**Hand-over after the visit to the panel shop**

The customer drills and trims aircraft panels in aluminium and carbon fibre, today by hand from jigs. They want a rail-mounted machining arm with its own spindle. We expect to sell 20 a year.

**Work**
- Panels are up to 5 m long and stand upright, centred on the track. Their face is 1.9 m from the track's middle line, with holes from 0.9 to 2.3 m above the floor.
- For a second stand, the wrist must reach 2.4 m from the arm's upright axis at about 1.7 m height.
- The carriage may take 3 s to move from where it works one end of the panel to where it works the other.
- Holes go up to 10 mm, at up to 20,000 rpm, placed within ±0.5 mm after calibration.
- Their tool holders are HSK-F63. Other heads, up to 180 kg, bolt to an ISO 9409-1-125-6-M10 face.

**Site**
- The bay is 5.8 m long and 3.2 m wide for the machine, not counting the arm itself.
- The hall crane lifts 2 t.
- Supply is 200 V three-phase, with air and coolant. The control cabinet stands apart.
- There are chips, conductive carbon dust and coolant mist. They run two shifts and will grease once a month at most.
- If power fails, no axis may drop.

**Money and making**
- Works cost should stay under EUR 120,000 without the cabinet.
- We are machine builders with welding, sheet-metal and machining shops. Our largest mill covers about 2.5 m in one setting, and 20 a year will not pay for dies or moulds.

# The design

**What the panel asks of the arm**

I start with the panel's corners. With the spindle square to the tool flange, the drill tip lies 378 mm from the flange axis, so the wrist works about 1.52 m from the track's middle. The spindle also sits 345 mm from the wrist's centre, so an arm on a fixed stand at mid-panel would have to bring its wrist out to √((2.5 − 0.345)² + 1.52²) = 2.64 m. Even on the best height of stand, the arm I have in mind reaches only about 2.5 m at both the lowest and the highest holes. A gantry would reach, but it would still need a wrist with three axes. So it is a six-axis arm on a carriage.

The links are 1,150 mm for the lower arm and 1,225 mm for the upper arm, which sits 300 mm above the elbow axis. The shoulder is 325 mm ahead of the upright axis. A 550 mm high welded box on the carriage puts the shoulder 1.69 m above the floor, near the panel's mid-height. The working stroke is 2.5 m, with 2.93 m between the buffers.

**Holding 180 kg out there**

Stretched forward, the load alone gives 180 × 9.81 × 2.6 = 4.6 kN m at the shoulder. With the arm's own weight I estimate 10.55 kN m. A 5 kW servo of 32 N m through a 203:1 reducer gives 32 × 203 × 0.85 = 5.5 kN m. I could double the motor, but a 28 kN gas balancer on a 182 mm lever takes 5.1 kN m, and the same 5 kW motor then serves the track and the three main joints. That helps the cost aim.

It leaves only 70 N m in hand, or about 6 kg at the elbow. That settles two things. The elbow housing and upper arm are cast in A356-T6, while turret and lower arm are ductile iron. And the wrist motors sit behind the elbow: moving two of them, 22 kg, out to the wrist would add about 22 × 9.81 × 1.3 = 280 N m.

The other joints:

- **Upright axis:** 32 × 188 × 0.8 = 4.8 kN m rated, 7.8 peak. When the track starts at 4 m/s² with the arm out sideways, about 1,280 kg m × 4 = 5.1 kN m acts here, which is within the peak.
- **Elbow:** 4.9 kN m against about 3.9, with the load's centre 200 mm beyond the flange.
- **Wrist:** 1,020, 1,000 and 650 N m. At 180 kg the load's centre may lie about 200 mm beyond the flange and 320 mm off its axis: 180 × 9.81 × √(0.425² + 0.32²) = 940 N m about the wrist's centre, which leaves a little for the wrist's own weight.

All six reducers are bought cycloidal units with their own main bearings, which carry the joints. Only the wrist's bend axis has a further ball bearing, in the fork's other cheek. The shoulder's bearings see an estimated 11.9 kN m of tilt, and I order that unit for 12.5.

**Three drives through one tube**

The wrist's three 1.8 kW motors drive concentric shafts through the upper arm. The outer one turns the whole wrist through a hollow reducer. The other two go on through mitre gears and toothed belts in the fork's cheeks. The inner shafts come with the wrist and slide in splines at the elbow, so the aluminium arm can grow with heat. Shaft seals keep the gears' grease off the belts.

At the upright axis a motor on the centre line would block the cables. It stands 150 mm aside and drives a hollow reducer through a 22/78 gear pair, which leaves a 90 mm bore for the harness.

**The track**

With the arm out sideways, about 12.5 kN m tips the carriage. Over rails 900 mm apart that is 13.9 kN up on one side, against 11.5 kN from half of the 2,350 kg that moves. Wheels on plain rails would lift, so I use size 45 profile rails with six blocks that also hold down.

For the drive, a 50 mm ball screw with 40 mm lead would have to turn at 2,250 rpm for 1.5 m/s, and on a 3 m span it whirls at about 1,100. A module 5 rack does not care about length. Through a 16:1 gearbox the motor gives 32 × 16 × 0.92 / 0.06 = 7.9 kN rated and 18.3 kN peak, against 2,350 × 4 = 9.4 kN to accelerate. The gearbox stands on a slotted plate, and a screw draws it toward the rack to set the backlash. A grease cartridge feeds a felt pinion that runs in the track pinion, which carries the grease to the rack between the monthly visits.

The bed is welded from two 150 × 260 × 12 hollow beams. A cast bed would need a 4.7 m pattern for 20 pieces a year. Rails and racks lie on pads milled after welding. Each pad is 2,310 mm long, so our mill does half the bed in one setting. On the panel's side, four feet are outriggers whose outer anchors lie 1,570 mm from the middle, which gives the tipping moment a longer base.

**Stopping**

Every axis motor has a spring-applied brake. If the balancer loses its gas, the shoulder's brake alone must hold the stretched arm's 10.55 kN m. The 32 N m brake of the other 5 kW motors would hold 32 × 203 = 6.5 kN m there, so the shoulder motor is ordered with one of 65 N m. It holds 13.2 kN m, and the reducer bears 14. Two switches read notches in a strip on the bed. From 500 mm before the buffers the track is held to 0.6 m/s, and 200 mm before them the stop circuit trips. The brake alone then needs 85 mm.

The upright axis has to turn a half turn either way. A fixed stop would cost part of that range, so a lug pushes a sliding dog, which meets a polyurethane buffer just past 180°. The buffer takes 500 J, the loaded arm at 35° a second; at the motor's full 125° the arm would bring 13 times as much. So the controller turns this axis at 28° a second at most, and the stop circuit, which reads the motor's encoder, trips at 30°. A drive that runs away adds 7,800 / 2,680 × 0.03 s = 0.09 rad/s, or 5° a second, before the brake bites. A half turn takes 7 s, for which the brief sets no time. Rubber bumpers back the shoulder and the elbow; whether they can take these axes at 115 and 125° a second is still to be worked out.

**Making the rest**

The arm's bodies are sand castings, machined on their seats: patterns are affordable at this number. Steel plates and sheet covers are cut to outline and folded where needed, shafts and bearing sleeves turned, and the four spur gears hobbed and case-hardened. Head plate, motor plate and manifold are milled from aluminium. Motors, reducers, guides, rack, balancer and spindle are bought.

**Cables and hoses**

Leads and hoses cross from bed to carriage in a 240 mm drag chain, and those for the arm plug into a box on the base. The harness goes up the bore, through the hollow lower arm and round the elbow, with a free loop at the shoulder and at the elbow. A 50 mm conduit carries the spindle's lead, coolant and air to the head. It limits the first and last wrist axes to ±200°.

**Putting it together, and getting back in**

1. Weld and mill the bed, level it on its slotted feet, and fit rails and racks.
2. Lower the gearbox into the carriage, set the carriage on its blocks, set the backlash and fit the motor.
3. Build turret, base and lower arm together. Build the wrist on the bench, slide it into the open elbow, fit the wrist motors, and screw the whole to the lower arm.
4. Lift the arm on by hoist rings and bolt it down with eight M20.
5. Fit head and harness, grease, set the zeros with a gauge in the reamed holes at each joint, and calibrate.

The track motor comes out through a hatch in the carriage top. The belt behind the elbow is changed through two motor seats, without opening the gears' grease room.

**Check against the brief**

- **5 m panel, 0.9 to 2.3 m high:** met. With the carriage at the end of its working stroke, the worst lower corner needs 1.91 m of the 2.1 m there.
- **Reach 2.4 m:** met, 2.67 m at 1.7 m height.
- **Change of ends in 3 s:** met, about 2.5 s for the 2.5 m stroke. The outer 285 mm at each end lie where the track is held to 0.6 m/s and take 0.55 s each; the 1.93 m between them take 1.4 s. Meanwhile the arm turns from 37° on one side of square to 24° on the other, in 61 / 28 + 0.5 = 2.7 s.
- **10 mm holes, 20,000 rpm, HSK-F63:** met. The spindle turns up to 24,000 rpm, where its 7.5 kW still give 3 N m.
- **±0.5 mm:** to be tested. I estimate 1.1 mm of sag at the tool from the elbow casting at 180 kg, and 0.26 mm from the turret for 1 kN of side force. Calibration must take out the steady part. The reducers' play and wind-up are not in these figures and must be worked out before release: one arcminute at 2.4 m is 0.7 mm.
- **180 kg on the standard face:** not shown yet. Out to the 2.4 m reach asked for, and within the load centres above, the sums pass, but on estimated weights, and the wrist has only 60 N m left for its own. The shoulder is the thin spot: at full stretch it has about 1% left in torque, and that only with the load's centre at the flange's face, and 5% in tilt. Loads that stand further out must be kept closer in. The castings' weights have to be confirmed, and the buyer asked where the centres of his heads lie.
- **Bay 5.8 × 3.2 m:** met, 5.27 × 2.88 m with the chain's bend at its furthest.
- **2 t crane:** met by calculation. The bed is the heaviest lift, at about 1.7 t.
- **200 V:** met, as all seven axis motors and the spindle are 200 V units.
- **Chips, dust and mist:** to be tested. The ball bearings are sealed and the rail screws covered, but the rack is open, and the boxes with circuit boards have no gaskets against the conductive dust. The model still needs a rack cover and those gaskets.
- **Monthly greasing:** to be tested, after the makers' intervals for guides and reducers are compared with the travel of two shifts.
- **No axis drops:** met at shoulder and elbow, where the brakes hold 13.2 and 6.0 kN m against 5.5 and 3.9. If the balancer loses its gas, the shoulder brake still holds a stretched arm at full load: 65 × 203 = 13.2 kN m against the 10.55. The wrist is to be tested, once the maker confirms its brakes' torque: the bend axis needs 940 / 111 = 8.5 N m at the motor for the load alone.
- **EUR 120,000:** not costed; quotes and our own shop hours must be added up before we commit. The welded bed, two motor sizes and the absence of dies serve it.

One more hazard stays open. The buffers of the track and of the upright axis are not made for a crash at the motors' full speed. They rely on the stop circuit, whose reliability must be calculated before the machine is released. On the track the two switches tell it when to slow the carriage, and the upright axis it watches over the whole range.

design.py (build123d, millimetres) builds the pieces and their assembly, and ends with product, the parts list, where each made piece names the folder of its shop programs. Its other words: bodies: what moves as one, the first standing still; joins: how the copies of a body hold; joints: a tree, each at 0 in the pose drawn; stops: copies that meet at the end of a range; loops: pins that close a linkage; couples: gears, screws, belts and cables; followers: pushed along until they touch; cables: drawn only; order: each copy with the way it comes from, and how far; show: about six seconds of the product at work; stands: false if it is held, hung or bolted down; mounted: what a wall, door or bench holds; pushed: stays until it is moved on; yearly: how many are made in a year; spec: the ratings, loads, sizes and flows of such a product; drives: what moves each axis; tools: tool points with their payload. Part 1 of 7:

FILE: design.py
"""Six-axis machining arm of the 180 kg class on a floor track, with a motor spindle across its flange."""

import functools
import math
from bisect import bisect
from contextlib import contextmanager
from itertools import accumulate
from typing import NamedTuple

from build123d import *


# ---------------------------------------------------------------- axes

SHOULDER_X, SHOULDER_Z = 325, 650
LOWER_ARM = 1150
ELBOW_OFFSET = 300
UPPER_ARM = 1225
WRIST_TO_FLANGE = 225
POSE = {"track": 90, "S": -131, "L": 43, "U": 27, "R": -36, "B": -102, "T": 13}
# The bare wrist turns 360 each way in R and T. With the conduit on, the controller holds both to 200, which takes 1,650 of its 1,930
LIMITS = {"S": (-180, 180), "L": (-60, 76), "U": (-90, 86), "R": (-200, 200), "B": (-130, 130), "T": (-200, 200)}


# ---------------------------------------------------------------- patterns and machined features

def ring(d, count, start=None, at=(0, 0)):
    """Evenly spaced places on a bolt circle."""
    start = 180 / count if start is None else start
    return polar(d, [start + 360 * k / count for k in range(count)], at)


def polar(d, angles, at=(0, 0)):
    return [(at[0] + d / 2 * math.cos(math.radians(a)), at[1] + d / 2 * math.sin(math.radians(a))) for a in angles]


def grid(us, vs):
    return [(u, v) for u in us for v in vs]


def row(count, pitch, middle=0):
    return [middle + pitch * (k - (count - 1) / 2) for k in range(count)]


def about(spots, at):
    return [(u + at[0], v + at[1]) for u, v in spots]


class Cut(NamedTuple):
    """A machined feature, cut from one side between two levels of that axis. Its spots are the two other coordinates.
    face: a flat of d = (length, width); pocket: the same with walls and round corners; room: a round pocket; seat: a round fit with a lead-in; spot: a flat-bottomed counterbore; drill, ream, tap."""
    kind: str
    side: str
    top: float
    floor: float
    d: float | tuple
    spots: list = [(0, 0)]
    cored: float = 0  # the hole that is already there
    fine: float = 0  # the pitch of a fine thread
    pointed: bool = False  # a blind hole that ends in its drill's point

    @property
    def pitch(self):
        return self.fine or PITCH[self.d]

    @property
    def tap_drill(self):
        return round(self.d - self.pitch, 1)


SIDES = {"+X": (1, 0, 0), "-X": (-1, 0, 0), "+Y": (0, 1, 0), "-Y": (0, -1, 0), "+Z": (0, 0, 1), "-Z": (0, 0, -1)}
PITCH = {3: 0.5, 4: 0.7, 5: 0.8, 6: 1, 8: 1.25, 10: 1.5, 12: 1.75, 16: 2, 20: 2.5, 24: 3}
CLEAR = {3: 3.4, 4: 4.5, 5: 5.5, 6: 6.6, 8: 9, 10: 11, 12: 13.5, 16: 17.5, 20: 22}
HEAD = {3: 5.5, 4: 7, 5: 8.5, 6: 10, 8: 13, 10: 16, 12: 18, 16: 24, 20: 30}
WASHERS = {8: (8.4, 16, 1.6), 10: (10.5, 20, 2), 12: (13, 24, 2.5), 20: (21, 37, 3)}  # ISO 7089, hardened to 300 HV
NUT = (13, 6.8)  # ISO 4032 M8
LEAD_IN, DRILL_POINT = 0.8, 0.3
STOCK = 4  # left on the castings' machined faces
DRAFT = 1.5
PLAY = 0.06  # off the shaft of a pilot or running fit
TIGHT = 0.03  # on the shaft of a press fit
SNUG = 0.01  # on a ground shaft that carries bearings and hubs, and off a turned seat of an outer ring
SLIP = 0.03  # off a motor's shaft, a shoulder screw, and an outer ring that is bonded
SET_SCREWS = {5: 5, 8: 10}  # d: length
CLINCH_HOLES = {"Clinch nut M4": 5.4, "Clinch nut M6": 8.7, "Standoff": 4.2, "Earth stud": 6}  # sheet is too thin to tap
PLUG_THREAD, PLUG_LENGTH = (10, 1), 8  # DIN 906
POCKET_CORNER = 12
GAUGE_D, GAUGE_DEPTH = 8, 10
HOIST_SEAT, HOIST_DEPTH = {16: 38, 20: 46}, 32


def set_screw_hole(d, outside, hole, z):
    """Through a hub about z, opposite its keyway."""
    return Cut("tap", "-X", -outside / 2, 1 - hole / 2, d, [(0, z)])


def grease_holes(side, top, floor, spots):
    return Cut("tap", side, top, floor, PLUG_THREAD[0], spots, fine=PLUG_THREAD[1])


def gauge_hole(side, top, at):
    """Each joint has one on either side of it; at its zero the two take the pins of a mastering gauge"""
    return Cut("ream", side, top, top - GAUGE_DEPTH * sum(SIDES[side]), GAUGE_D, [at], pointed=True)


def lifting_holes(side, top, d, spots):
    """A spot face and a thread for a swivel hoist ring, which is screwed in for the lift only"""
    out = sum(SIDES[side])
    return [Cut("spot", side, top + out * STOCK, top, HOIST_SEAT[d], spots), Cut("tap", side, top, top - out * HOIST_DEPTH, d, spots)]


# ---------------------------------------------------------------- bought drives

class Servo(NamedTuple):
    """An AC servo motor with brake and absolute encoder; z = 0 is its flange."""
    label: str
    square: float
    corner: float
    pilot: float
    circle: float
    screw: int
    shaft: float
    shaft_length: float
    key: float
    key_length: float
    flange: float
    length: float
    cap: float
    cap_length: float
    kg: float

    def holes(self, at=(0, 0)):
        return ring(self.circle, 4, at=at)


class Reducer(NamedTuple):
    """A two-stage cycloidal reducer with its main bearings; z = 0 is the output face, and the input side is up."""
    label: str
    ratio: float
    peak: float  # N m, when it starts and stops
    flange: float
    circle: float
    count: int
    screw: int
    body: float
    carrier: float
    out_circle: float
    out_group: int
    out_screw: int
    flange_from: float
    flange_to: float
    length: float
    sun: float
    bore: float
    kg: float
    through: bool = False  # its carrier is screwed on from the input side
    out_step: float = 18
    cord: float = 2.6  # of its O-ring
    step: float = 0  # off the body's diameter on the input side, so that the O-ring lies inside the bolt holes

    @property
    def pilot(self):
        return self.body - self.step

    def holes(self, at=(0, 0)):
        return ring(self.circle, self.count, at=at)

    def out_holes(self, at=(0, 0)):
        """Three groups, between the cranks."""
        return polar(self.out_circle, [a for middle in (60, 180, 300) for a in row(self.out_group, self.out_step, middle)], at)


MAIN_MOTOR = Servo("AC servo motor 5 kW 200 V, 32 N m, to 4000 rpm, 24 V brake, absolute encoder, shaft seal", 180, 230, 114.3, 200, 12, 35, 62, 10, 45, 18, 190, 150, 45, 24)
# Without the balancer's gas, the stretched arm takes 10,550 N m to hold at the shoulder, and this brake holds 13,200
SHOULDER_MOTOR = MAIN_MOTOR._replace(label=MAIN_MOTOR.label.replace("brake", "brake of 65 N m"), kg=25)
WRIST_MOTOR = Servo("AC servo motor 1.8 kW 200 V, 11.5 N m, to 4000 rpm, 24 V brake, absolute encoder, shaft seal", 130, 165, 110, 145, 8, 24, 55, 8, 36, 12, 165, 90, 35, 11)
PILOT_HEIGHT = 4
S_UNIT = Reducer("hollow cycloidal reducer 440, 53:1", 53, 7800, 440, 410, 16, 12, 380, 340, 290, 4, 16, 57, 92, 115, 156, 112, 80)
L_UNIT = Reducer("cycloidal reducer 370, 203:1", 203, 14000, 370, 345, 18, 12, 320, 290, 244, 4, 16, 35, 75, 112, 56, 58, 62)
U_UNIT = Reducer("cycloidal reducer 310, 186:1", 186, 10500, 310, 286, 16, 12, 260, 236, 196, 3, 16, 32, 67, 104, 56, 58, 44)
R_UNIT = Reducer("hollow cycloidal reducer 208, 61:1", 61, 2450, 208, 190, 12, 8, 172, 158, 132, 3, 10, 22, 40, 70, 58, 32, 13, True, cord=2)
B_UNIT = Reducer("cycloidal reducer 189, 111:1", 111, 2450, 189, 172, 12, 8, 156, 140, 116, 3, 10, 26, 44, 60, 26, 28, 9, True, cord=2, step=9)
T_UNIT = Reducer("cycloidal reducer 166, 81:1", 81, 1500, 166, 150, 12, 8, 134, 122, 100, 4, 8, 21, 41, 56, 26, 28, 7, out_step=30, cord=2, step=4)
CASE_STEP, PLANET_GAP, PLANET_WIDTH = 6, 2, 8
CARRIER_PILOT = 3
BEARINGS = {"6004": (20, 42, 12), "6005": (25, 47, 12), "6010": (50, 80, 16), "6802": (15, 24, 5), "6807": (35, 47, 7), "6824": (120, 150, 16),
            "6901": (12, 24, 6), "6902": (15, 28, 7), "6909": (45, 68, 12), "NU1009": (45, 75, 16)}
BONDED = ("6010", "6802", "6807", "6824", "6901", "6902", "6909")  # their outer rings slip in, and are set in retaining compound unless they float
KEYS = {5: (5, 3, 2.3), 6: (6, 3.5, 2.8), 8: (7, 4, 3.3), 10: (8, 5, 3.3), 16: (10, 6, 4.3)}  # DIN 6885, by width: height, depth in the shaft, depth in the hub
# Width and length. At the motors' peak torque the short key bears 80 MPa, the long one 43 and the narrow one 66; the R tube's wall takes no wider one
KEY_PIECES = {"Key": (6, 20), "Long key": (6, 32), "Narrow key": (5, 32)}
R_SPLINE, B_SPLINE, T_SPLINE, SPLINE_PLAY = (0.8, 53), (0.8, 29), (0.5, 27), 0.05  # involute: module, teeth

# ---------------------------------------------------------------- bed

BED_LENGTH, BED_WIDTH, BED_TOP = 4730, 980, 360
BEAM_WIDTH, BEAM_HEIGHT, BEAM_WALL, BEAM_CORNER = 150, 260, 12, 18
BEAM_Y = (BED_WIDTH - BEAM_WIDTH) / 2
POST_THICKNESS = 40
BEAM_LENGTH = BED_LENGTH - 2 * POST_THICKNESS
STATIONS = [-2240, *row(6, 650), 2240]
OUTRIGGER_STATIONS = STATIONS[2:6]
CROSS_WIDTH, CROSS_HEIGHT, CROSS_WALL, CROSS_CORNER, CROSS_TOP = 100, 180, 6, 12, 310
CROSS_LENGTH = BED_WIDTH - 2 * BEAM_WIDTH
# The pads are milled in the welded bed, half its length at a time, and the rack pads keep a shoulder that lines up their rail and the racks
PAD_LENGTH, PAD_WIDTH, PAD_HEIGHT, SEAT_SHOULDER = 2310, 130, 20, 5
PAD_STATIONS = row(2, PAD_LENGTH)
RAIL_Y, RAIL_Z = 450, BED_TOP + PAD_HEIGHT
RAIL_WIDTH, RAIL_HEIGHT, RAIL_GRIP, RAIL_PITCH, RAIL_SCREWS = 45, 38, 21, 105, 44  # size 45 profile rail
RAIL_HOLES = row(RAIL_SCREWS, RAIL_PITCH)
RAIL_STRIP = (30, 0.3)  # covers the screws
BLOCK_LENGTH, BLOCK_WIDTH, BLOCK_TOP, BLOCK_GAP, BLOCK_NIPPLE = 140, 86, 70, 9.5, 12
BLOCK_HOLES, BLOCK_STATIONS = grid(row(2, 60), row(2, 60)), row(3, 600)
BLOCK_THREAD = 10  # of the narrow, high size 45 block, ISO 12090-1
RACK_MODULE, RACK_TEETH, RACK_WIDTH, RACK_DEPTH, RACK_GRIP, RACKS = 5, 50, 49, 40, 36, 4
RACK_Y, RACK_PITCH = 355, RACK_MODULE * math.pi
RACK_LENGTH = RACK_TEETH * RACK_PITCH
RACK_HOLES = grid(row(6, 130, RACK_LENGTH / 2), [24])
RACK_BACKLASH = 0.03  # off the teeth of rack and pinion each
PINION_TEETH, PINION_BORE, PINION_HUB, GEARBOX_RATIO, GEARBOX_PEAK = 24, 55, (85, 24), 16, 1100
PINION_KEY, PINION_SHRINK = (16, 70), 0.04  # the shrink fit alone holds 2,700 N m
DRIVE_X, DRIVE_Y = -490, RACK_Y - RACK_MODULE * PINION_TEETH / 2
RACK_STARTS = [POSE["track"] + DRIVE_X - 105 * RACK_PITCH + k * RACK_LENGTH for k in range(RACKS)]
# Each post is the plate that closes its beam's end
POST_X, POST_WIDTH, POST_FOOT = BEAM_LENGTH / 2, 80, BEAM_WIDTH - 8
BUFFER_D, BUFFER_LENGTH, BUFFER_Z, BUFFER_STUD = 72, 60, 480, 18
FOOT_LENGTH, FOOT_DEPTH, FOOT_THICKNESS, FOOT_CORNER = 340, 145, 20, 12
ANCHOR_D, FOOT_ANCHORS = 26, grid(row(2, 260), [-80])  # for M24 floor anchors
UPRIGHT_WIDTH, UPRIGHT_HEIGHT, UPRIGHT_THICKNESS = 200, 270, 15
FOOT_BOLTS, FOOT_SLOT = grid(row(2, 100), [136, 234]), (14, 76)  # the slots let the bed be levelled; a foot's four bolts hold 24 kN by friction
GUSSET_DEPTH, GUSSET_HEIGHT, GUSSET_THICKNESS, GUSSET_X, GUSSET_LAND = 110, 250, 15, 84, 15
OUTRIGGER_LENGTH, OUTRIGGER_ANCHORS = 1150, grid([0], [-1080, -560])
STAY_LENGTH, STAY_THICKNESS, STAY_BAR, STAY_X = 860, 20, 45, 82
STRIP_FROM, STRIP_TO, STRIP_TOP, STRIP_WIDTH, STRIP_FLANGE, STRIP_SHEET = -2470, 1160, 410, 235, 95, 3
STRIP_SCREWS = grid(row(6, 650, -600), [328])
HAND_HOLE, HAND_HOLES = (75, 50), grid(row(2, 600, -1470), [-222])
CHAIN_Y, CHAIN_WIDTH, CHAIN_HEIGHT, CHAIN_RADIUS, CHAIN_PITCH = 30, 240, 52, 212, 65
CHAIN_BEND_X, CHAIN_FIXED_X, CHAIN_MOVING_X = -1842, 108, -542
CHAIN_SIDE, CHAIN_BAR, CHAIN_FOOT = 14, (26, 7), 5
CHAIN_HOLES = grid([-42], row(2, 192))
# The leads in the chain: diameter, and place across it
LANES = {"tool": (28, -71), "turret power": (30, -38), "elbow power": (30, -4), "encoders": (16, 23), "track power": (17, 44), "track encoder": (7, 60), "limits": (5, 71), "earth": (6, 82)}
# The trough runs on past the bed, under the chain's bend, whose middle comes to -2,620 at the buffers
TROUGH_FROM, TROUGH_TO, TROUGH_WIDTH, TROUGH_HEIGHT, TROUGH_SHEET = -2650, 400, 260, 36, 3
TROUGH_SCREWS = grid(STATIONS[:5], row(2, 120))
CHAIN_Z = CROSS_TOP + TROUGH_SHEET
CHAIN_UPPER_Z, CHAIN_LIFT_Z = CHAIN_Z + 2 * CHAIN_RADIUS, CHAIN_Z + CHAIN_HEIGHT + 0.5
END_SHEET_X, END_SHEET_Z, END_SHEET_WIDTH, END_SHEET_FLAT = 1260, 482, 670, 520
END_SHEET_RADIUS, END_SHEET_DROOP, BLUE_SHEET = 2800, 13, 4
SUPPORT_X, SUPPORT_WIDTH, SUPPORT_TOP, SUPPORT_FOOT = STATIONS[6] - 40, 560, 260, 80
SUPPORT_SCREWS, END_SHEET_SCREWS = grid([STATIONS[6]], row(2, 120)), grid([1365, 1545], row(2, 480))
BACK_SHEET_FROM, BACK_SHEET_TO, BACK_SHEET_Z, BACK_SHEET_DEPTH, BACK_SHEET_RISE, BACK_SHEET_FLANGE = 700, 1720, 380, 750, 13, 80
BACK_SHEET_SCREWS = grid(row(4, 300, 1210), [320])

# ---------------------------------------------------------------- carriage

CARRIAGE_LENGTH, CARRIAGE_FRONT, CARRIAGE_BACK, SEAT_Z = 1550, -560, 600, 1040
CARRIAGE_Y, CARRIAGE_WIDTH = (CARRIAGE_FRONT + CARRIAGE_BACK) / 2, CARRIAGE_BACK - CARRIAGE_FRONT
COVER_SHEET, COVER_BOTTOM, COVER_RETURN = 2, 465, 36
SKID_LENGTH, SKID_WIDTH, SKID_HEIGHT, SKID_Z = 1570, 130, 40, RAIL_Z + BLOCK_TOP
STRIKER = (15, 90, 80)  # on the skids' ends, as large as the buffers' faces
STROKE = POST_X - BUFFER_LENGTH - SKID_LENGTH / 2 - STRIKER[0]  # each way from the middle
PLATE = 25
DECK_Z = SKID_Z + SKID_HEIGHT
DECK_TOP = DECK_Z + PLATE
PLATE_LENGTH, PLATE_WIDTH, PLATE_CORNER = CARRIAGE_LENGTH - 2 * COVER_SHEET, CARRIAGE_WIDTH - 2 * COVER_SHEET - 1, 6
SKID_HOLES = [(x + u, v) for x in BLOCK_STATIONS for u, v in BLOCK_HOLES]
DECK_BOLTS = [(u, y + v) for y in (-RAIL_Y, RAIL_Y) for u, v in SKID_HOLES]
WEB_LENGTH, WEB_THICKNESS, RIB_WIDTH, RIB_STATIONS, WEB_HOLE = 1400, 12, 340, (-120, 450), 180
WEB_HOLES = (-290, 165)
WEB_HEIGHT = SEAT_Z - PLATE - DECK_TOP
COVER_LEVELS = (DECK_Z + PLATE / 2, SEAT_Z - PLATE / 2)
RETURN_SCREW = 22
END_COVER_WIDTH = CARRIAGE_WIDTH - 2 * COVER_RETURN - 2
END_COVER_SCREWS = grid(row(4, 330, CARRIAGE_Y), COVER_LEVELS)
RETURN_SCREWS = grid([CARRIAGE_FRONT + RETURN_SCREW, CARRIAGE_BACK - RETURN_SCREW], COVER_LEVELS)
BASE_X, BASE_SEAT = 245, 2  # the base stands in a flat that is milled in the welded carriage
CABLE_HOLE, CABLE_HOLE_AT, GROMMET_WALL = 140, (-600, -40), 5
GEARBOX_PILOT, GEARBOX_FLANGE, GEARBOX_BODY, GEARBOX_LENGTH, GEARBOX_CIRCLE = 134, 20, 156, 180, 200
# The drive stands on a slotted plate, which a screw draws toward the rack to set the backlash
DRIVE_PLATE, DRIVE_WINDOW, DRIVE_BOLTS, DRIVE_SLOT = (290, 200, 20), 176, grid(row(2, 236), row(2, 120)), (18, 26)
JACK_BLOCK, JACK_GAP = (60, 30, 25), 10
# A cartridge on the drive plate feeds a felt pinion through its hollow axle; it meshes with the track pinion, which carries the grease along the racks
FELT_TEETH, FELT_BORE, OILER, OILER_THREAD, OILER_NOTCH = 18, 12, (46, 130), (16, 1.5), 22
OILER_AT = (RACK_MODULE * (PINION_TEETH + FELT_TEETH) / 2, 0)
# Gearbox and motor are lowered through a window in the top plate, under a hatch that reaches to the cable hole
HATCH_WINDOW, HATCH, HATCH_AT, HATCH_SHEET, HATCH_SCREWS = (310, 210), (460, 620), (-542, 286), 3, grid([-740, -380], [160, 565])
BRACKET_X, BRACKET_WIDTH, BRACKET_SHEET, BRACKET_TOP, BRACKET_FOOT = -720, 220, 4, 110, 60
BRACKET_SCREWS = grid([BRACKET_X - 34], row(2, 160, CHAIN_Y))
# Two safety switches see the bed strip under them, and lose it over a notch at each end. The leading one does so 500 before the buffer, and from there the stop circuit
# allows 0.6 m/s; when both are lost, 200 before it, it trips. The motor's 32 N m brake alone slows the 2,350 kg and the rotor by 2.8 m/s2, and stops them in 450 from 1.5 m/s
# and in 85 from 0.6, delay included. The controller keeps the working stroke to 1,250 each way, and starts and stops to 4 m/s2, which S holds. The switches' threads set their gaps
SWITCH_X, SWITCH_D, SWITCH_PITCH, SWITCH_LENGTH, SWITCH_TIP = -550, 18, 1, 116, STRIP_TOP + 4
SLOW_ZONE, OVERRUN, LIMIT_NOTCH = 500, 200, (550, 50)
SWITCH_Y = STRIP_WIDTH - (CROSS_LENGTH + LIMIT_NOTCH[1]) / 2
SWITCHES = grid(row(2, SLOW_ZONE - OVERRUN, SWITCH_X), [SWITCH_Y])
LIMIT_NOTCHES = grid(row(2, 2 * STROKE - SLOW_ZONE - OVERRUN + LIMIT_NOTCH[0], SWITCH_X), [SWITCH_Y])
TRACK_GAUGE_X = 705  # of the gauge holes in the front skid and its rail pad, with the carriage in the middle
BED_EARTH, DECK_EARTH, BOX_EARTH, PANEL_EARTH = (STATIONS[5], 60), (-540, 120), (-45, 120), (-110, 0)

# ---------------------------------------------------------------- base, about the S axis from the seat

BASE_FLANGE, BASE_FLANGE_HEIGHT, BASE_CORNER = (560, 590), 50, 24
BASE_BOLTS, BASE_DOWELS, BASE_BOLT_Z = grid([-236, -135, 135, 236], row(2, 510)), grid([250], row(2, 300)), 46
BASE_R, BASE_TOP, BASE_WALL = 245, 255, 24
DUCT_X, DUCT_WIDTH, DUCT_TOP, DUCT_WINDOW, DUCT_WINDOW_Z = -440, 330, 250, (170, 100), 130
S_OUTPUT_Z, SHELF_Z = 205, 178
TUBE_D, TUBE_BORE, TUBE_FROM, TUBE_TOP = 100, 90, SHELF_Z + 6, 420
BOX_SHEET = 2
BASE_BOX, BASE_BOX_Z, BASE_LID = (265, 300, 156), 178, 26
BASE_BOX_SCREWS = grid(row(2, 240), [75, 205])
BOX_COVER, BOX_COVER_AT, BOX_WINDOW = (254, 122), (0, 68), (180, 70)  # on the box's near side
BOX_COVER_SCREWS = about(grid(row(4, 72), [-50]) + grid(row(2, 216), [0, 50]), BOX_COVER_AT)
BASE_PLUGS, PLUG = row(4, 66), (43, 120, 75)
PLUG_Z, PLUG_SCREWS, PLUG_WINDOW = 160, grid(row(2, 130), row(2, 32)), (112, 36)  # heavy-duty connector, size 24B
BEACON_AT, BEACON = (-556, -100), (46, 105, 76, 16)
BASE_FLAT, BASE_FLAT_AT = (740, 610), (-80, 0)
# The stop of S: a lug on the turret pushes a dog along two pins on the duct, until it meets a buffer just past a half turn either way. The drive's peak, 31 kN at the lug,
# squeezes the buffer by 8 of its 16. It takes 500 J, the loaded arm at 35 degrees a second. The controller turns S at 28 at most,
# and the stop circuit trips at 30; a drive that runs away adds 5 before the brake bites
S_LUG_FROM, S_LUG_TO, S_LUG_WIDTH, S_LUG_Z = 236, 266, 44, 265
DOG_X, DOG_Z, DOG_FRONT, DOG_BACK, DOG_LENGTH, DOG_THICKNESS, DOG_NOSE, DOG_TRAVEL = -392, 272, 52, 38, 330, 25, 50, 50
DOG_PAD, DOG_PAD_AT = (84, 200), (DOG_X + 4, 0)
DOG_PINS, DOG_PIN_D, DOG_PIN_SHOULDER, DOG_PIN_THREAD = grid([DOG_X], row(2, 120)), 25, 50, (20, 27)
DOG_PIN_Z = DOG_Z + DOG_THICKNESS + 0.5 - DOG_PIN_SHOULDER
S_BUFFER_D, S_BUFFER_LENGTH, S_BUFFER_STROKE, S_BUFFER_AT = 63, 40, 16, (-298, DOG_Z + DOG_THICKNESS / 2)
S_POST, S_POST_Y, S_POST_TOP = (68, 48), DOG_NOSE / 2 + DOG_TRAVEL + S_BUFFER_LENGTH, 318
BASE_HOIST = grid(row(2, 490), row(2, 420))
# Old grease leaves the S reducer through its carrier and the base's shelf
DRAIN_AT, DRAIN_Z, DRAIN_D = (158, 0), 191, 8
S_DRAIN = grease_holes("+X", BASE_R - 4, BASE_R - 20, [(0, DRAIN_Z)])
CLIP_BORE, CLIP_REACH, CLIP_TAB, CLIP_BOSS = 64, 50, 3, 30
CLIP_RISE = CLIP_BORE / 2 + CLIP_TAB + 0.5
BASE_CLIP, BASE_CLIP_Z = (-232, CLIP_REACH), 120
BASE_CUTS = [
    Cut("face", "-Z", -STOCK, 0, BASE_FLAT, [BASE_FLAT_AT]),
    Cut("drill", "-Z", 0, BASE_FLANGE_HEIGHT, CLEAR[20], BASE_BOLTS),
    Cut("ream", "-Z", 0, BASE_FLANGE_HEIGHT, 16, BASE_DOWELS),
    Cut("spot", "-Z", SHELF_Z - STOCK - 2, SHELF_Z, 28, S_UNIT.out_holes()),
    Cut("room", "+Z", BASE_TOP + STOCK, BASE_TOP, 2 * BASE_R - 4, cored=S_UNIT.flange),
    Cut("seat", "+Z", S_OUTPUT_Z + CARRIER_PILOT, S_OUTPUT_Z, S_UNIT.carrier, cored=90),
    Cut("seat", "+Z", S_OUTPUT_Z, TUBE_FROM, TUBE_D, cored=90),
    Cut("drill", "+Z", S_OUTPUT_Z, SHELF_Z, CLEAR[16], S_UNIT.out_holes()),
    Cut("spot", "+Z", BASE_FLANGE_HEIGHT + 1, BASE_BOLT_Z, 46, BASE_BOLTS),
    Cut("tap", "-X", DUCT_X, DUCT_X + 14, 6, BASE_BOX_SCREWS),
    *lifting_holes("+Z", BASE_BOLT_Z, 20, BASE_HOIST),
    Cut("face", "+Z", DOG_Z + STOCK, DOG_Z, (DOG_PAD[0] + 6, DOG_PAD[1] + 10), [DOG_PAD_AT]),
    *[Cut("pocket", "+Z", S_POST_TOP, DUCT_TOP + 1, (S_POST[0] + 2 * POCKET_CORNER, 28), [at]) for at in grid(S_BUFFER_AT[:1], row(2, 2 * S_POST_Y - 28))],
    *[Cut(kind, side, way * (S_POST_Y + top), way * (S_POST_Y + floor), d, [S_BUFFER_AT], pointed=kind == "drill")
      for side, way in (("-Y", -1), ("+Y", 1)) for kind, d, top, floor in (("drill", CLEAR[12], S_POST[1] - STOCK, 26), ("tap", 12, 26, 0))],
    Cut("spot", "+Z", DOG_Z, DOG_PIN_Z, DOG_PIN_D, DOG_PINS),
    Cut("tap", "+Z", DOG_PIN_Z, DUCT_TOP - BASE_WALL, DOG_PIN_THREAD[0], DOG_PINS),
    Cut("tap", "-Z", BASE_CLIP_Z, BASE_CLIP_Z + 16, 8, [BASE_CLIP]),
    Cut("drill", "+Z", S_OUTPUT_Z, DRAIN_Z - DRAIN_D / 2 - 1, DRAIN_D, [DRAIN_AT], pointed=True),
    S_DRAIN,
    Cut("drill", "+X", S_DRAIN.top, DRAIN_AT[0], DRAIN_D, S_DRAIN.spots),
    gauge_hole("+X", BASE_R - 5.5, (0, 232)),
]

# ---------------------------------------------------------------- turret, about the S axis, x forward

DISC_R, DISC_Z, DISC_TOP, GEAR_ROOM_TOP = 228, S_OUTPUT_Z + S_UNIT.flange_to, 390, 368
S_MODULE, S_PINION_TEETH, S_GEAR_TEETH, S_GEAR_Z, S_GEAR_WIDTH, S_PINION_HUB = 3, 22, 78, 340, 22, (56, 18)
S_MOTOR_AT, S_MOTOR_Z, S_BOSS_Z = (-S_MODULE * (S_PINION_TEETH + S_GEAR_TEETH) / 2, 0), 402, 400
S_GEAR_SCREWS, S_GEAR_BORE, S_SEAL = ring(137, 6), 106, (TUBE_D, 120, 10)
S_PILOT_D, S_PILOT = 154, 3  # the reducer's centre gear sits in a ground recess of the S gear, true to its bearing
SHOULDER = (SHOULDER_X, SHOULDER_Z)
L_OUTPUT_Y, L_MOTOR_Y, BARREL_R, BARREL_FROM, BARREL_TO, BARREL_RECESS = -242, -88, 215, -212, -55, 174
L_SEAT_Y = L_OUTPUT_Y + L_UNIT.flange_to
TURRET_MID, TURRET_BACK, L_RELIEF_R = -150, -194, 184
# x, z from and to, y from and to
TURRET_ROWS = [(-335, 420, 520, -204, -120), (-260, 410, 540, -212, -119), (-110, 345, 615, -218, -118), (60, 335, 722, -222, -90),
               (190, 345, 800, -222, -70), (330, 416, 820, -220, -74), (470, 500, 770, -216, -90)]
TURRET_POCKET_ROWS = [(-228, 425, 528, -260, -143), (-110, 378, 588, -260, -142), (60, 362, 692, -260, -114), (190, 372, 768, -260, -96), (310, 424, 790, -260, -98)]
# The upright is a closed box, and its core leaves through two windows, as (d, place). A hollow haunch ties the barrel to the far rim of the disc; its sections are (y, corners)
TURRET_WALL, TURRET_WINDOWS = 16, ((90, (-10, 520)), (70, (-150, 485)))
HAUNCH = [(TURRET_MID, [(86, 310, 30), (480, 520, 40), (86, 730, 30)]), (170, [(96, 335, 10), (155, 355, 10), (96, 390, 10)])]
HAUNCH_ROOM = [(TURRET_MID, [(102, 338, 16), (440, 517, 24), (102, 695, 16)]), (50, [(109, 355, 10), (228, 412, 10), (109, 482, 10)])]
TURRET_HOIST, TURRET_HOIST_Y = (50, 660), -88
TAIL, TAIL_R, TAIL_BORE, BALANCER_Y, EYE_WIDTH, EYE_BORE = (-280, 470), 46, 48, -395, 36, 32
PIN_SEAT_Y, PIN_RADIUS = BALANCER_Y + EYE_WIDTH / 2 + 1, 182
# The balancer's pins are sunk in bored seats, so that their threads take no bending: 165 MPa in a pin and 140 on the iron at 28 kN
PIN_SHOULDER, PIN_THREAD, PIN_THREAD_LENGTH = 80, 24, 32
PIN_FLOOR_Y = BALANCER_Y - EYE_WIDTH / 2 - 1 + PIN_SHOULDER


def pin_seat(side, at):
    return [Cut("seat", side, PIN_SEAT_Y, PIN_FLOOR_Y, EYE_BORE, [at]), Cut("tap", side, PIN_FLOOR_Y, PIN_FLOOR_Y + PIN_THREAD_LENGTH + 5, PIN_THREAD, [at])]


BALANCER_D, BALANCER_BODY, BALANCER_ROD, BALANCER_ROD_LENGTH = 110, (62, 350), 40, 378
GUARD_Y, GUARD_SHEET, GUARD_FOOT, GUARD_Z = 128, 4, 50, DISC_TOP + 3
GUARD_OUTLINE = [(-255, GUARD_Z), (90, GUARD_Z), (90, 520), (30, 600), (-60, 600), (-255, 480)]
GUARD_SCREWS = grid([-30, 60], [GUARD_Y + 30])
S_GREASE = grease_holes("+Z", DISC_TOP - 2, GEAR_ROOM_TOP - STOCK - 1, [(10, 104)])
L_GREASE = grease_holes("+Y", L_MOTOR_Y, L_MOTOR_Y - 25, grid([SHOULDER_X], row(2, 210, SHOULDER_Z)))
# The stops of L and U: a bumper on the lower arm meets an ear of the next casting 2 to 3 degrees past each end of the range
BUMPER_BORE, BUMPER_D, BUMPER_LENGTH, OVERTRAVEL = 40, 60, 26, 2
L_BUMPER_R, L_BUMPER_Y, U_BUMPER_R, U_BUMPER_Y, EAR_THICKNESS, L_EAR_WIDTH = 285, -184, 215, -146, 45, 60
BARREL_RIB, BARREL_RIB_ANGLE = (22, 12), -45
TURRET_CLIP, CLIP_SPACER = (CLIP_REACH, 475), 50
TURRET_CLIP_Y = -CLIP_RISE - CLIP_SPACER
TURRET_CUTS = [
    Cut("room", "-Z", DISC_Z - STOCK, DISC_Z, 2 * DISC_R + 8, cored=S_UNIT.body - 2 * STOCK),
    Cut("seat", "-Z", DISC_Z, DISC_Z + 25, S_UNIT.body, cored=S_UNIT.body - 2 * STOCK),
    Cut("room", "-Z", GEAR_ROOM_TOP - STOCK - 1, GEAR_ROOM_TOP, 260, cored=96),
    Cut("seat", "-Z", GEAR_ROOM_TOP, GEAR_ROOM_TOP + 16, 150, cored=96),
    Cut("room", "-Z", GEAR_ROOM_TOP + 16, GEAR_ROOM_TOP + 18, 142, cored=96),
    Cut("tap", "-Z", DISC_Z, DISC_Z + 24, 12, S_UNIT.holes()),
    Cut("face", "+Z", S_MOTOR_Z + STOCK, S_MOTOR_Z, (172, 172), [S_MOTOR_AT]),
    Cut("seat", "+Z", S_BOSS_Z, GEAR_ROOM_TOP + 15, S_SEAL[1], cored=96),
    Cut("seat", "+Z", S_MOTOR_Z, S_MOTOR_Z - 8, MAIN_MOTOR.pilot, [S_MOTOR_AT], 96),
    Cut("tap", "+Z", S_MOTOR_Z, S_MOTOR_Z - 20, 12, MAIN_MOTOR.holes(S_MOTOR_AT)),
    Cut("spot", "+Z", GUARD_Z + STOCK, GUARD_Z, 44, GUARD_SCREWS),
    Cut("tap", "+Z", GUARD_Z, GUARD_Z - 14, 8, GUARD_SCREWS),
    Cut("spot", "+Z", DISC_TOP + 2, S_GREASE.top, 24, S_GREASE.spots),
    S_GREASE,
    Cut("room", "-Y", BARREL_FROM - 1, L_SEAT_Y, L_UNIT.flange + 8, [SHOULDER], L_UNIT.body - 2 * STOCK),
    Cut("seat", "-Y", L_SEAT_Y, L_SEAT_Y + 39, L_UNIT.body, [SHOULDER], L_UNIT.body - 2 * STOCK),
    Cut("tap", "-Y", L_SEAT_Y, L_SEAT_Y + 24, 12, L_UNIT.holes(SHOULDER)),
    Cut("room", "-Y", PIN_SEAT_Y - STOCK, PIN_SEAT_Y, 110, [TAIL]),
    *pin_seat("-Y", TAIL),
    Cut("room", "+Y", L_MOTOR_Y + STOCK + 1, L_MOTOR_Y, 244, [SHOULDER], 104),
    Cut("seat", "+Y", L_MOTOR_Y, L_MOTOR_Y - 25, MAIN_MOTOR.pilot, [SHOULDER], 104),
    Cut("tap", "+Y", L_MOTOR_Y, L_MOTOR_Y - 25, 12, MAIN_MOTOR.holes(SHOULDER)),
    L_GREASE,
    Cut("tap", "+Y", TURRET_CLIP_Y, TURRET_CLIP_Y - 20, 8, [TURRET_CLIP]),
    *lifting_holes("+Y", TURRET_HOIST_Y, 20, [TURRET_HOIST]),
    *lifting_holes("-Y", TURRET_BACK + 2, 20, [TURRET_HOIST]),
    gauge_hole("+X", S_LUG_TO, (0, 285)),
    gauge_hole("+X", SHOULDER_X + BARREL_R - 2, (-90, SHOULDER_Z)),
]

# ---------------------------------------------------------------- lower arm: x along it, y forward, z along its two axes

U_OUTPUT_Y, ARM_MID = -185, -255
ARM_ROWS = [(-195, -195, 195, -320, -232), (10, -195, 195, -320, -232), (130, -174, 178, -317, -230), (235, -142, 150, -311, -218), (330, -120, 126, -303, -180),
            (460, -108, 108, -294, -144), (650, -104, 102, -286, -128), (850, -112, 106, -283, -136), (975, -130, 126, -282, -168), (1140, -150, 150, -282, -178), (1300, -150, 150, -282, -178)]
ARM_ROOM_ROWS = [(185, -138, 142, -298, -240), (260, -120, 128, -295, -224), (335, -104, 110, -288, -194), (460, -94, 94, -280, -159),
                 (650, -90, 88, -272, -142), (850, -98, 92, -269, -151), (930, -108, 102, -268, -172), (1005, -118, 114, -268, -188)]
ARM_WINDOWS, ARM_WINDOW, ARM_WINDOW_Z = (500, 860), (150, 78), -220
LINER_FROM, LINER_TO, LINER_WALL = -126, -88, 4
L_HUB_FLOOR, U_HUB_FLOOR, L_HUB_RECESS, U_HUB_RECESS = -276, -219, 284, 236
ARM_LUGS, LUG_Y, LUG_TOP = ((250, 96), (1000, 90)), -140, -223  # x and length
CLIP_Z, UPPER_CLIP_Z = ARM_MID - 6, LUG_TOP
(CLIP_AT, UPPER_CLIP_AT), ARM_HOIST = grid([250, 980], [LUG_Y - 32]), grid([274, 1018], [LUG_Y - 28])
ARM_RIB, ARM_PAD = (270, 24, 160), (745, 110, 112)  # on its front: x, length, and how far each stands out
ARM_BUMPERS = ((L_BUMPER_R, L_BUMPER_Y), (LOWER_ARM - U_BUMPER_R, U_BUMPER_Y))
TAIL_ANGLE = math.degrees(math.atan2(TAIL[0] - SHOULDER_X, TAIL[1] - SHOULDER_Z))
ARM_PIN = polar(2 * PIN_RADIUS, [TAIL_ANGLE])[0]
ARM_TIP = (LOWER_ARM, 0)
LOWER_ARM_CUTS = [
    Cut("room", "+Z", L_OUTPUT_Y + 18, L_OUTPUT_Y + CARRIER_PILOT, L_UNIT.body + 20),
    Cut("seat", "+Z", L_OUTPUT_Y + CARRIER_PILOT, L_OUTPUT_Y, L_UNIT.carrier),
    Cut("drill", "+Z", L_OUTPUT_Y, L_HUB_FLOOR - STOCK, CLEAR[16], L_UNIT.out_holes()),
    Cut("room", "+Z", U_OUTPUT_Y + 18, U_OUTPUT_Y + CARRIER_PILOT, U_UNIT.body + 14, [ARM_TIP]),
    Cut("seat", "+Z", U_OUTPUT_Y + CARRIER_PILOT, U_OUTPUT_Y, U_UNIT.carrier, [ARM_TIP]),
    Cut("drill", "+Z", U_OUTPUT_Y, U_HUB_FLOOR - STOCK, CLEAR[16], U_UNIT.out_holes(ARM_TIP)),
    Cut("spot", "-Z", L_HUB_FLOOR - STOCK - 4, L_HUB_FLOOR, 27, L_UNIT.out_holes()),
    Cut("spot", "-Z", U_HUB_FLOOR - STOCK - 4, U_HUB_FLOOR, 27, U_UNIT.out_holes(ARM_TIP)),
    Cut("room", "-Z", PIN_SEAT_Y - STOCK, PIN_SEAT_Y, 80, [ARM_PIN]),
    *pin_seat("-Z", ARM_PIN),
    Cut("spot", "-Z", CLIP_Z - STOCK, CLIP_Z, 36, [CLIP_AT]),
    Cut("tap", "-Z", CLIP_Z, CLIP_Z + 16, 8, [CLIP_AT]),
    Cut("tap", "+Z", UPPER_CLIP_Z, UPPER_CLIP_Z - 16, 8, [UPPER_CLIP_AT]),
    *lifting_holes("+Z", LUG_TOP - 3, 16, ARM_HOIST),
    *[Cut("spigot", "+Z", z + BUMPER_LENGTH, z, BUMPER_D + 32, [(x, 0)], BUMPER_BORE) for x, z in ARM_BUMPERS],
    gauge_hole("+Y", ARM_ROWS[0][2] + 1, (0, ARM_MID)),
    gauge_hole("-Y", ARM_ROWS[-1][1] - 1, (LOWER_ARM, ARM_MID)),
]

# ---------------------------------------------------------------- elbow and upper arm, about the U axis, x toward the wrist

U_MOTOR_Y, U_BARREL_R, U_BARREL_FROM, U_RECESS = -41, 170, -158, 128
U_SEAT_Y = U_OUTPUT_Y + U_UNIT.flange_to
ROLL = (0, ELBOW_OFFSET)
NOSE_FROM, NOSE_TO, NOSE_WALL_X, NOSE_BEARING_X = 132, 320, 288, 176
# x, z from and to, y from and to, fullness
NOSE_ROWS = [(128, 180, 420, -222, 120, 2.4), (170, 180, 420, -220, 120, 2.4), (215, 183, 417, -180, 117, 2.3), (265, 188, 412, -128, 112, 2.1), (324, 190, 410, -110, 110, 2)]
# z, x from and to, y from and to
WEB_ROWS = [(-110, 60, 128, -112, 4), (-30, 110, 190, -112, 14), (60, 134, 242, -110, 26), (150, 136, 290, -112, 44), (240, 138, 316, -104, 84)]
WEB_ROOM_ROWS = [(-62, 134, 154, -72, -16), (-15, 145, 180, -74, -10), (62, 138, 224, -76, 4), (120, 155, 255, -86, 14), (180, 182, 276, -84, 24), (242, 186, 278, -76, 30)]
NOSE_ROOM_ROWS = [(189, 215, 385, -178, -58), (204, 215, 385, -172, -58), (215, 218, 382, -160, -58), (258, 236, 364, -112, -58)]
# A gusset with a large fillet leads the web's back, which the load pulls on, into the barrel. At the rated load the fillet sees 25 MPa and no place over 45; the A356 is ordered T6
WEB_FILLET, WEB_GUSSET_WIDTH = 32, 102
WEB_GUSSET = [(50, 158), (135, 124, WEB_FILLET), (135, 225), (190, 225), (190, 100), (150, 50), (100, 100)]
R_MODULE, R_PINION_TEETH, R_GEAR_TEETH, R_GEAR_X, R_GEAR_WIDTH, R_HUB_D = 3, 32, 58, 137, 22, 58
R_MOTOR_AT = (-R_MODULE * (R_PINION_TEETH + R_GEAR_TEETH) / 2, ELBOW_OFFSET)
R_PINION_X, R_PINION_HUB = 88, 46
R_GEAR_SET_X = R_GEAR_X + R_GEAR_WIDTH + 6
# A cover holds the R tube's bearing and keeps the gears' grease out of the housing's hollows
BEARING_COVER_D, BEARING_COVER_BORE, BEARING_COVER, BEARING_COVER_SCREWS = 192, 60, 5, ring(86, 3, 180)
# 5M belts of the GT profile with glass cords: 330 N at the motors' rated torque and 800 N at their peak
BELT_CENTRES, B_BELT_CENTRES, MOTOR_CENTRES, BELT_WIDTH, BELT_THICKNESS = 150, 207.5, 151.5, 30, 2.4
B_MOTOR_ANGLE = -62
B_MOTOR_AT = polar(2 * MOTOR_CENTRES, [B_MOTOR_ANGLE], ROLL)[0]
PULLEY_TEETH, PULLEY_D, PULLEY_FLANGE, PULLEY_LENGTH = 44, 68.9, 74, 36
CASE_X, CASE_WALL, PARTITION, SPACER = 65, 14, 16, 55
CASE_TO = NOSE_FROM - PARTITION
CASE_OUTLINE = [(-222, 226, 45), (-222, 384, 60), (-60, 424, 150), (60, 424, 90), (140, 340, 90), (140, 97, 18), (3, 97, 18), (3, 178, 20), (-100, 184, 120)]
CASE_SCREWS = [(-205, 300), (-140, 378), (-40, 404), (60, 388), (106, 300), (-50, 202), (-140, 222)]
CASE_DOWELS, CASE_DOWEL_DEPTH, PARTITION_SCREWS = [(92, 355), (-95, 208)], 12, [(48, 106), (133, 143), (128, 232)]
CASE_POCKET, CASE_SIDE = 84, CASE_OUTLINE[4][0]
CONNECTOR_AT, CONNECTOR, CONNECTOR_SCREWS = (94, 288), (40, 110, 26), grid(row(2, 24), [-34])
# At 40 kN a screw, the hardened washers put 130 MPa on the casting; two dowels clock the upper arm
UPPER_ARM_SCREWS, UPPER_ARM_DOWELS, NOSE_DOWEL_DEPTH = ring(150, 10), ring(180, 2, 72), 15
NOSE_SCREWS, NOSE_DOWELS = about(UPPER_ARM_SCREWS, ROLL), about(UPPER_ARM_DOWELS, ROLL)
ELBOW_HOIST, ELBOW_HOIST_Y = (299, ELBOW_OFFSET), 120
PAD_Z, PAD_FROM, PAD_TO = 424, 160, 310
HAT_SCREWS, CLAMP_PLATE_SCREWS = grid([185, 245], row(2, 44)), grid([292], row(2, 60))
U_GREASE = grease_holes("+Y", U_MOTOR_Y, U_MOTOR_Y - 25, [(-105, 0), (0, -105)])
NOSE_GREASE = grease_holes("+Y", 121, 92, [(R_GEAR_SET_X, ELBOW_OFFSET)])  # it also gives the key a way to the R gear's set screw
NOSE_DRAIN = grease_holes("-Y", -212, -174, [(152, ELBOW_OFFSET - 30)])
ELBOW_FACE_Y, ELBOW_CLIP = -2, (-195, 20)
ELBOW_CUTS = [
    Cut("room", "-Y", U_BARREL_FROM - 1, U_SEAT_Y, U_UNIT.flange + 6, cored=U_UNIT.body - 2 * STOCK),
    Cut("seat", "-Y", U_SEAT_Y, U_SEAT_Y + 39, U_UNIT.body, cored=U_UNIT.body - 2 * STOCK),
    Cut("tap", "-Y", U_SEAT_Y, U_SEAT_Y + 28, 12, U_UNIT.holes()),
    Cut("room", "+Y", U_MOTOR_Y + STOCK + 1, U_MOTOR_Y, 238, cored=104),
    Cut("seat", "+Y", U_MOTOR_Y, U_MOTOR_Y - 25, MAIN_MOTOR.pilot, cored=104),
    Cut("tap", "+Y", U_MOTOR_Y, U_MOTOR_Y - 25, 12, MAIN_MOTOR.holes()),
    U_GREASE,
    NOSE_GREASE,
    Cut("spot", "-Y", -222, NOSE_DRAIN.top, 20, NOSE_DRAIN.spots),
    NOSE_DRAIN,
    Cut("tap", "+Y", ELBOW_FACE_Y, ELBOW_FACE_Y - 16, 8, [ELBOW_CLIP]),
    gauge_hole("-X", 1 - U_BARREL_R, (-85, 0)),
    Cut("face", "-X", NOSE_FROM - STOCK - 1, NOSE_FROM, (360, 256), [(-51, ELBOW_OFFSET + 2)]),
    Cut("room", "-X", NOSE_BEARING_X - STOCK - 1, NOSE_BEARING_X, 112, [ROLL], 56),
    Cut("seat", "-X", NOSE_FROM, NOSE_BEARING_X, BEARING_COVER_D, [ROLL], BEARING_COVER_D - 4),
    Cut("tap", "-X", NOSE_BEARING_X, NOSE_BEARING_X + 10, 5, about(BEARING_COVER_SCREWS, ROLL)),
    Cut("ream", "-X", NOSE_FROM, NOSE_FROM + CASE_DOWEL_DEPTH + 1, 10, CASE_DOWELS, pointed=True),
    Cut("seat", "-X", NOSE_BEARING_X, NOSE_BEARING_X + 12, 68, [ROLL], 56),
    Cut("spot", "-X", NOSE_WALL_X - STOCK - 2, NOSE_WALL_X, 25, NOSE_SCREWS),
    Cut("tap", "-X", NOSE_FROM, NOSE_FROM + 18, 8, CASE_SCREWS),
    Cut("face", "+X", NOSE_TO + STOCK + 1, NOSE_TO, (250, 260), [ROLL]),
    Cut("seat", "+X", NOSE_TO, NOSE_TO - 7, 120, [ROLL], 56),
    Cut("drill", "+X", NOSE_TO, NOSE_WALL_X, CLEAR[12], NOSE_SCREWS),
    Cut("ream", "+X", NOSE_TO, NOSE_TO - NOSE_DOWEL_DEPTH - 1, 10, NOSE_DOWELS, pointed=True),
    *lifting_holes("-Y", -ELBOW_HOIST_Y, 16, [ELBOW_HOIST]),
    *lifting_holes("+Y", ELBOW_HOIST_Y, 16, [ELBOW_HOIST]),
    Cut("face", "+Z", PAD_Z + STOCK + 2, PAD_Z, (180, 130), [((PAD_FROM + PAD_TO) / 2, 0)]),
    Cut("tap", "+Z", PAD_Z, PAD_Z - 18, 8, HAT_SCREWS + CLAMP_PLATE_SCREWS),
]
# The upper arm lies along its own z, which counts from the U axis
R_OUTPUT_X, SPIGOT_D, SPIGOT_LENGTH = 875, 120, 6
R_SEAT_X = R_OUTPUT_X - R_UNIT.flange_to
TUBE_OUTSIDE = [(108, NOSE_TO), (108, 352, 30), (101, 380, 120), (92, 500, 6), (81, 514, 20), (76, 715, 20), (104, 752, 45), (105, R_SEAT_X + STOCK)]
TUBE_INSIDE = [(82, R_SEAT_X + STOCK), (82, 764, 16), (65, 730, 30), (70, 505, 60), (86, 400, 20), (50, 356, 6), (50, NOSE_TO - SPIGOT_LENGTH - STOCK)]
SEAL_DISC_X, SEAL_DISC, DISC_BOSS_D, R_SEAL, R_REAR_SEAL = 768, 10, 90, (48, 62, 8), (45, 62, 8)
R_GREASE = [grease_holes(side, 105 * way, 85 * way, [(0, 785)]) for side, way in (("-Y", -1), ("+Y", 1))]

UPPER_ARM_CUTS = [
    Cut("face", "+Z", R_SEAT_X + STOCK, R_SEAT_X, (220, 220)),
    Cut("seat", "+Z", R_SEAT_X, SEAL_DISC_X, R_UNIT.body, cored=164),
    *R_GREASE,
    Cut("tap", "+Z", R_SEAT_X, R_SEAT_X - 20, 8, R_UNIT.holes()),
    Cut("face", "-Z", NOSE_TO - SPIGOT_LENGTH - STOCK, NOSE_TO - SPIGOT_LENGTH, (230, 230)),
    Cut("spigot", "-Z", NOSE_TO - SPIGOT_LENGTH, NOSE_TO, 240, cored=SPIGOT_D - PLAY),
    Cut("tap", "-Z", NOSE_TO, NOSE_TO + 29, 12, UPPER_ARM_SCREWS),
    Cut("ream", "-Z", NOSE_TO, NOSE_TO + NOSE_DOWEL_DEPTH + 1, 10, UPPER_ARM_DOWELS, pointed=True),
    gauge_hole("+X", TUBE_OUTSIDE[-1][0], (0, 815)),
]
# Three shafts, one in the other, run to the wrist. The R tube stays in the arm. The other two come with the wrist and slide in splines at the elbow,
# so that the aluminium arm is free to grow
R_TUBE_D, R_TUBE_FROM, R_TUBE_TO, B_TUBE_D, B_TUBE_FROM, B_TUBE_JOINT, T_SHAFT_D, T_SHAFT_TO = 45, 125, 815, 25, 92, 520, 15, 1108
COUPLING_D, COUPLING_FROM, COUPLING_NOSE_D, COUPLING_TO = 38, 33, 20, 87
SHAFT_SEAL = (25, 37, 5)
HAT_WIDTH, HAT_HEIGHT, HAT_WING, HAT_SHEET, HAT_FROM, HAT_TO = 100, 90, 56, 4, 165, 265
JUNCTION_BOX, JUNCTION_X, JUNCTION_LID = (200, 232, 144), 250, 36
JUNCTION_Z = PAD_Z + HAT_HEIGHT
JUNCTION_SCREWS = grid([185, 245], row(2, 164))
GLAND_D, GLAND_Z, JUNCTION_GLANDS = 20, 52, (30, 75)
CLAMP_PLATE, CLAMP_PLATE_OUTLINE = 10, [(275, -48), (470, -48), (490, -100), (548, -100), (548, 208), (365, 208), (355, 48), (275, 48)]
CLAMP_BORE, CLAMP_D, CLAMP_WIDTH, CLAMP_HEIGHT, CLAMP_FOOT, CLAMP_SCREWS = 50, 78, 30, 42, 10, row(2, 90)
CLAMP_LENGTH = 106
ARM_CLAMPS = [(528, -43), (528, 150)]

# ---------------------------------------------------------------- wrist, about its centre; y is the B axis

FORK_X = R_OUTPUT_X - UPPER_ARM
COLLAR_R, COLLAR_TO, NECK_R = 87, -306, 61
COLLAR_PAD, COLLAR_PAD_X, COLLAR_PAD_Y = (17, 44), -318.5, 95
B_CROSS, T_CROSS = (-B_BELT_CENTRES, 0), (-BELT_CENTRES, 0)
# x, z from and to, y from and to, fullness
NECK_ROWS = [(-312, -61, 61, -61, 61, 2), (-275, -60, 60, -62, 64, 2.1), (-235, -57, 57, -68, 82, 2.5), (-195, -51, 51, -76, 90, 3), (-152, -44, 44, -80, 84, 4), (-106, -44, 44, -80, 84, 4)]
CHEEK_R, CHEEK_ARM, CHEEK_BLEND, CHEEK_RIM = 110, 60, 30, 13
BIG_CHEEK, SMALL_CHEEK = (53, 110), (-75, -99)
B_OUTPUT_Y = 46
COVER_FLANGE, COVER_WALL, COVER_INSET, COVER_CUP, BIG_COVER_HEIGHT, SMALL_COVER_HEIGHT = 9, 5, 13.5, 34, 71, 45
BIG_COVER_SCREWS = polar(205, [0, 60, 120, 240, 300]) + polar(105, [90, 180, 270], B_CROSS)
SMALL_COVER_SCREWS = polar(105, [0, 90, 270]) + polar(105, [90, 180, 270], T_CROSS)
# A cartridge carries each mitre gear; its sizes count from the gears' apex
MITRE_MODULE, MITRE_TEETH, MITRE_FACE, MITRE_TOE = 2, 25, 11, 19
CARTRIDGE_D, CARTRIDGE_FLANGE_D, CARTRIDGE_TAIL_D, CARTRIDGE_SCREWS = 56, 79, 50, ring(67, 4)
CARTRIDGE_NOSE, CARTRIDGE_SEAT, CARTRIDGE_FLANGE, CARTRIDGE_END, CARTRIDGE_GRIP = 42, 72, 10, 99, 4.5
NECK_NOSE, NECK_SEAT = 56, B_CROSS[0] - FORK_X - CARTRIDGE_FLANGE - 1
SHAFT_D, T_INPUT_TO = 20, 152
B_CAP_FLANGE, B_CAP_TOP, B_CAP_D, B_CAP_PILOT = 8, 136, 155, 6
TIP_BEARING_X = T_SHAFT_TO - UPPER_ARM
# A roller on an eccentric hub tightens each belt; its places count from the far pulley, and suit the belts' lengths
IDLER_D, IDLER_LENGTH, IDLER_THROW, IDLER_GRIP, IDLER_SCREW = 40, 35, 4, 17, 8
T_IDLER, B_IDLER, MOTOR_IDLER = (-75, 11.1), (-62, 8), (-76, 44.8)
BELTS = {"Short belt": 550, "Long belt": 665, "Motor belt": 525}
NECK_GREASE = [grease_holes(side, 45 * way, 30 * way, [(T_CROSS[0], 0)]) for side, way in (("-Z", -1), ("+Z", 1))]
T_GREASE = [grease_holes(side, 86 * way, 60 * way, [(141, 0)]) for side, way in (("-Z", -1), ("+Z", 1))]
MITRE_GREASE = [grease_holes(side, 53 * way, 30 * way, [(0, -27)]) for side, way in (("-Z", -1), ("+Z", 1))]
FORK_CUTS = [
    Cut("face", "-X", FORK_X - CARRIER_PILOT - STOCK - 1, FORK_X - CARRIER_PILOT, (190, 190)),
    Cut("seat", "-X", FORK_X - CARRIER_PILOT, FORK_X, R_UNIT.carrier, cored=48),
    Cut("room", "-X", FORK_X, B_CROSS[0] - NECK_SEAT, CARTRIDGE_FLANGE_D + 3, cored=48),
    Cut("seat", "-X", B_CROSS[0] - NECK_SEAT, FORK_X + 48, CARTRIDGE_D, cored=48),
    Cut("tap", "-X", FORK_X, FORK_X + 22, 10, R_UNIT.out_holes()),
    Cut("tap", "-X", B_CROSS[0] - NECK_SEAT, B_CROSS[0] - NECK_SEAT + 12, 5, CARTRIDGE_SCREWS),
    Cut("ream", "-X", TIP_BEARING_X - 9, TIP_BEARING_X + 3, BEARINGS["6901"][1]),
    Cut("face", "+Y", BIG_CHEEK[1] + STOCK, BIG_CHEEK[1], (400, 230), [(-78, 0)]),
    Cut("room", "+Y", BIG_CHEEK[1], CARTRIDGE_SEAT, B_UNIT.flange + 5, cored=148),
    Cut("room", "+Y", BIG_CHEEK[1], CARTRIDGE_SEAT, CARTRIDGE_FLANGE_D + 3, [B_CROSS], 48),
    Cut("seat", "+Y", CARTRIDGE_SEAT, BIG_CHEEK[0] - 1, B_UNIT.body, cored=148),
    Cut("seat", "+Y", CARTRIDGE_SEAT, 14, CARTRIDGE_D, [B_CROSS], 48),
    Cut("tap", "+Y", CARTRIDGE_SEAT, BIG_CHEEK[0] - 1, 8, B_UNIT.holes()),
    Cut("tap", "+Y", CARTRIDGE_SEAT, CARTRIDGE_SEAT - 12, 5, about(CARTRIDGE_SCREWS, B_CROSS)),
    Cut("tap", "+Y", BIG_CHEEK[1], BIG_CHEEK[1] - 12, 5, BIG_COVER_SCREWS),
    Cut("face", "-Y", SMALL_CHEEK[1] - STOCK, SMALL_CHEEK[1], (290, 130), [(-75, 0)]),
    Cut("seat", "-Y", SMALL_CHEEK[1], SMALL_CHEEK[0] + 1, 80, cored=72),
    Cut("room", "-Y", SMALL_CHEEK[1], -CARTRIDGE_SEAT, CARTRIDGE_FLANGE_D + 3, [T_CROSS], 46),
    Cut("seat", "-Y", -CARTRIDGE_SEAT, -14, CARTRIDGE_D, [T_CROSS], 46),
    Cut("tap", "-Y", -CARTRIDGE_SEAT, -CARTRIDGE_SEAT + 12, 5, about(CARTRIDGE_SCREWS, T_CROSS)),
    Cut("tap", "-Y", SMALL_CHEEK[1], SMALL_CHEEK[1] + 12, 5, SMALL_COVER_SCREWS),
    Cut("tap", "-Y", SMALL_CHEEK[1], SMALL_CHEEK[1] + 16, IDLER_SCREW, about([T_IDLER], (IDLER_THROW, 0))),
    *NECK_GREASE,
    gauge_hole("+Y", COLLAR_PAD_Y, (COLLAR_PAD_X, 0)),
    gauge_hole("+Z", CHEEK_R, (0, 63)),
]
FLANGE_D, FLANGE_THICKNESS, FLANGE_PILOT, FLANGE_HOLES, FLANGE_DOWEL = 160, 19, 80, ring(125, 6), [(62.5, 0)]  # ISO 9409-1-125-6-M10
CARRIER_DOWEL, FLANGE_GRIP = [(-T_UNIT.out_circle / 2, 0)], 10
T_OUTPUT_X = WRIST_TO_FLANGE - FLANGE_THICKNESS
T_SEAT_X = T_OUTPUT_X - T_UNIT.flange_to
HOUSING_NOSE = [(0, 0), (46, 0), (48, 62, 30), (58, 106, 40), (85, 138, 10), (86, T_SEAT_X + STOCK), (0, T_SEAT_X + STOCK)]
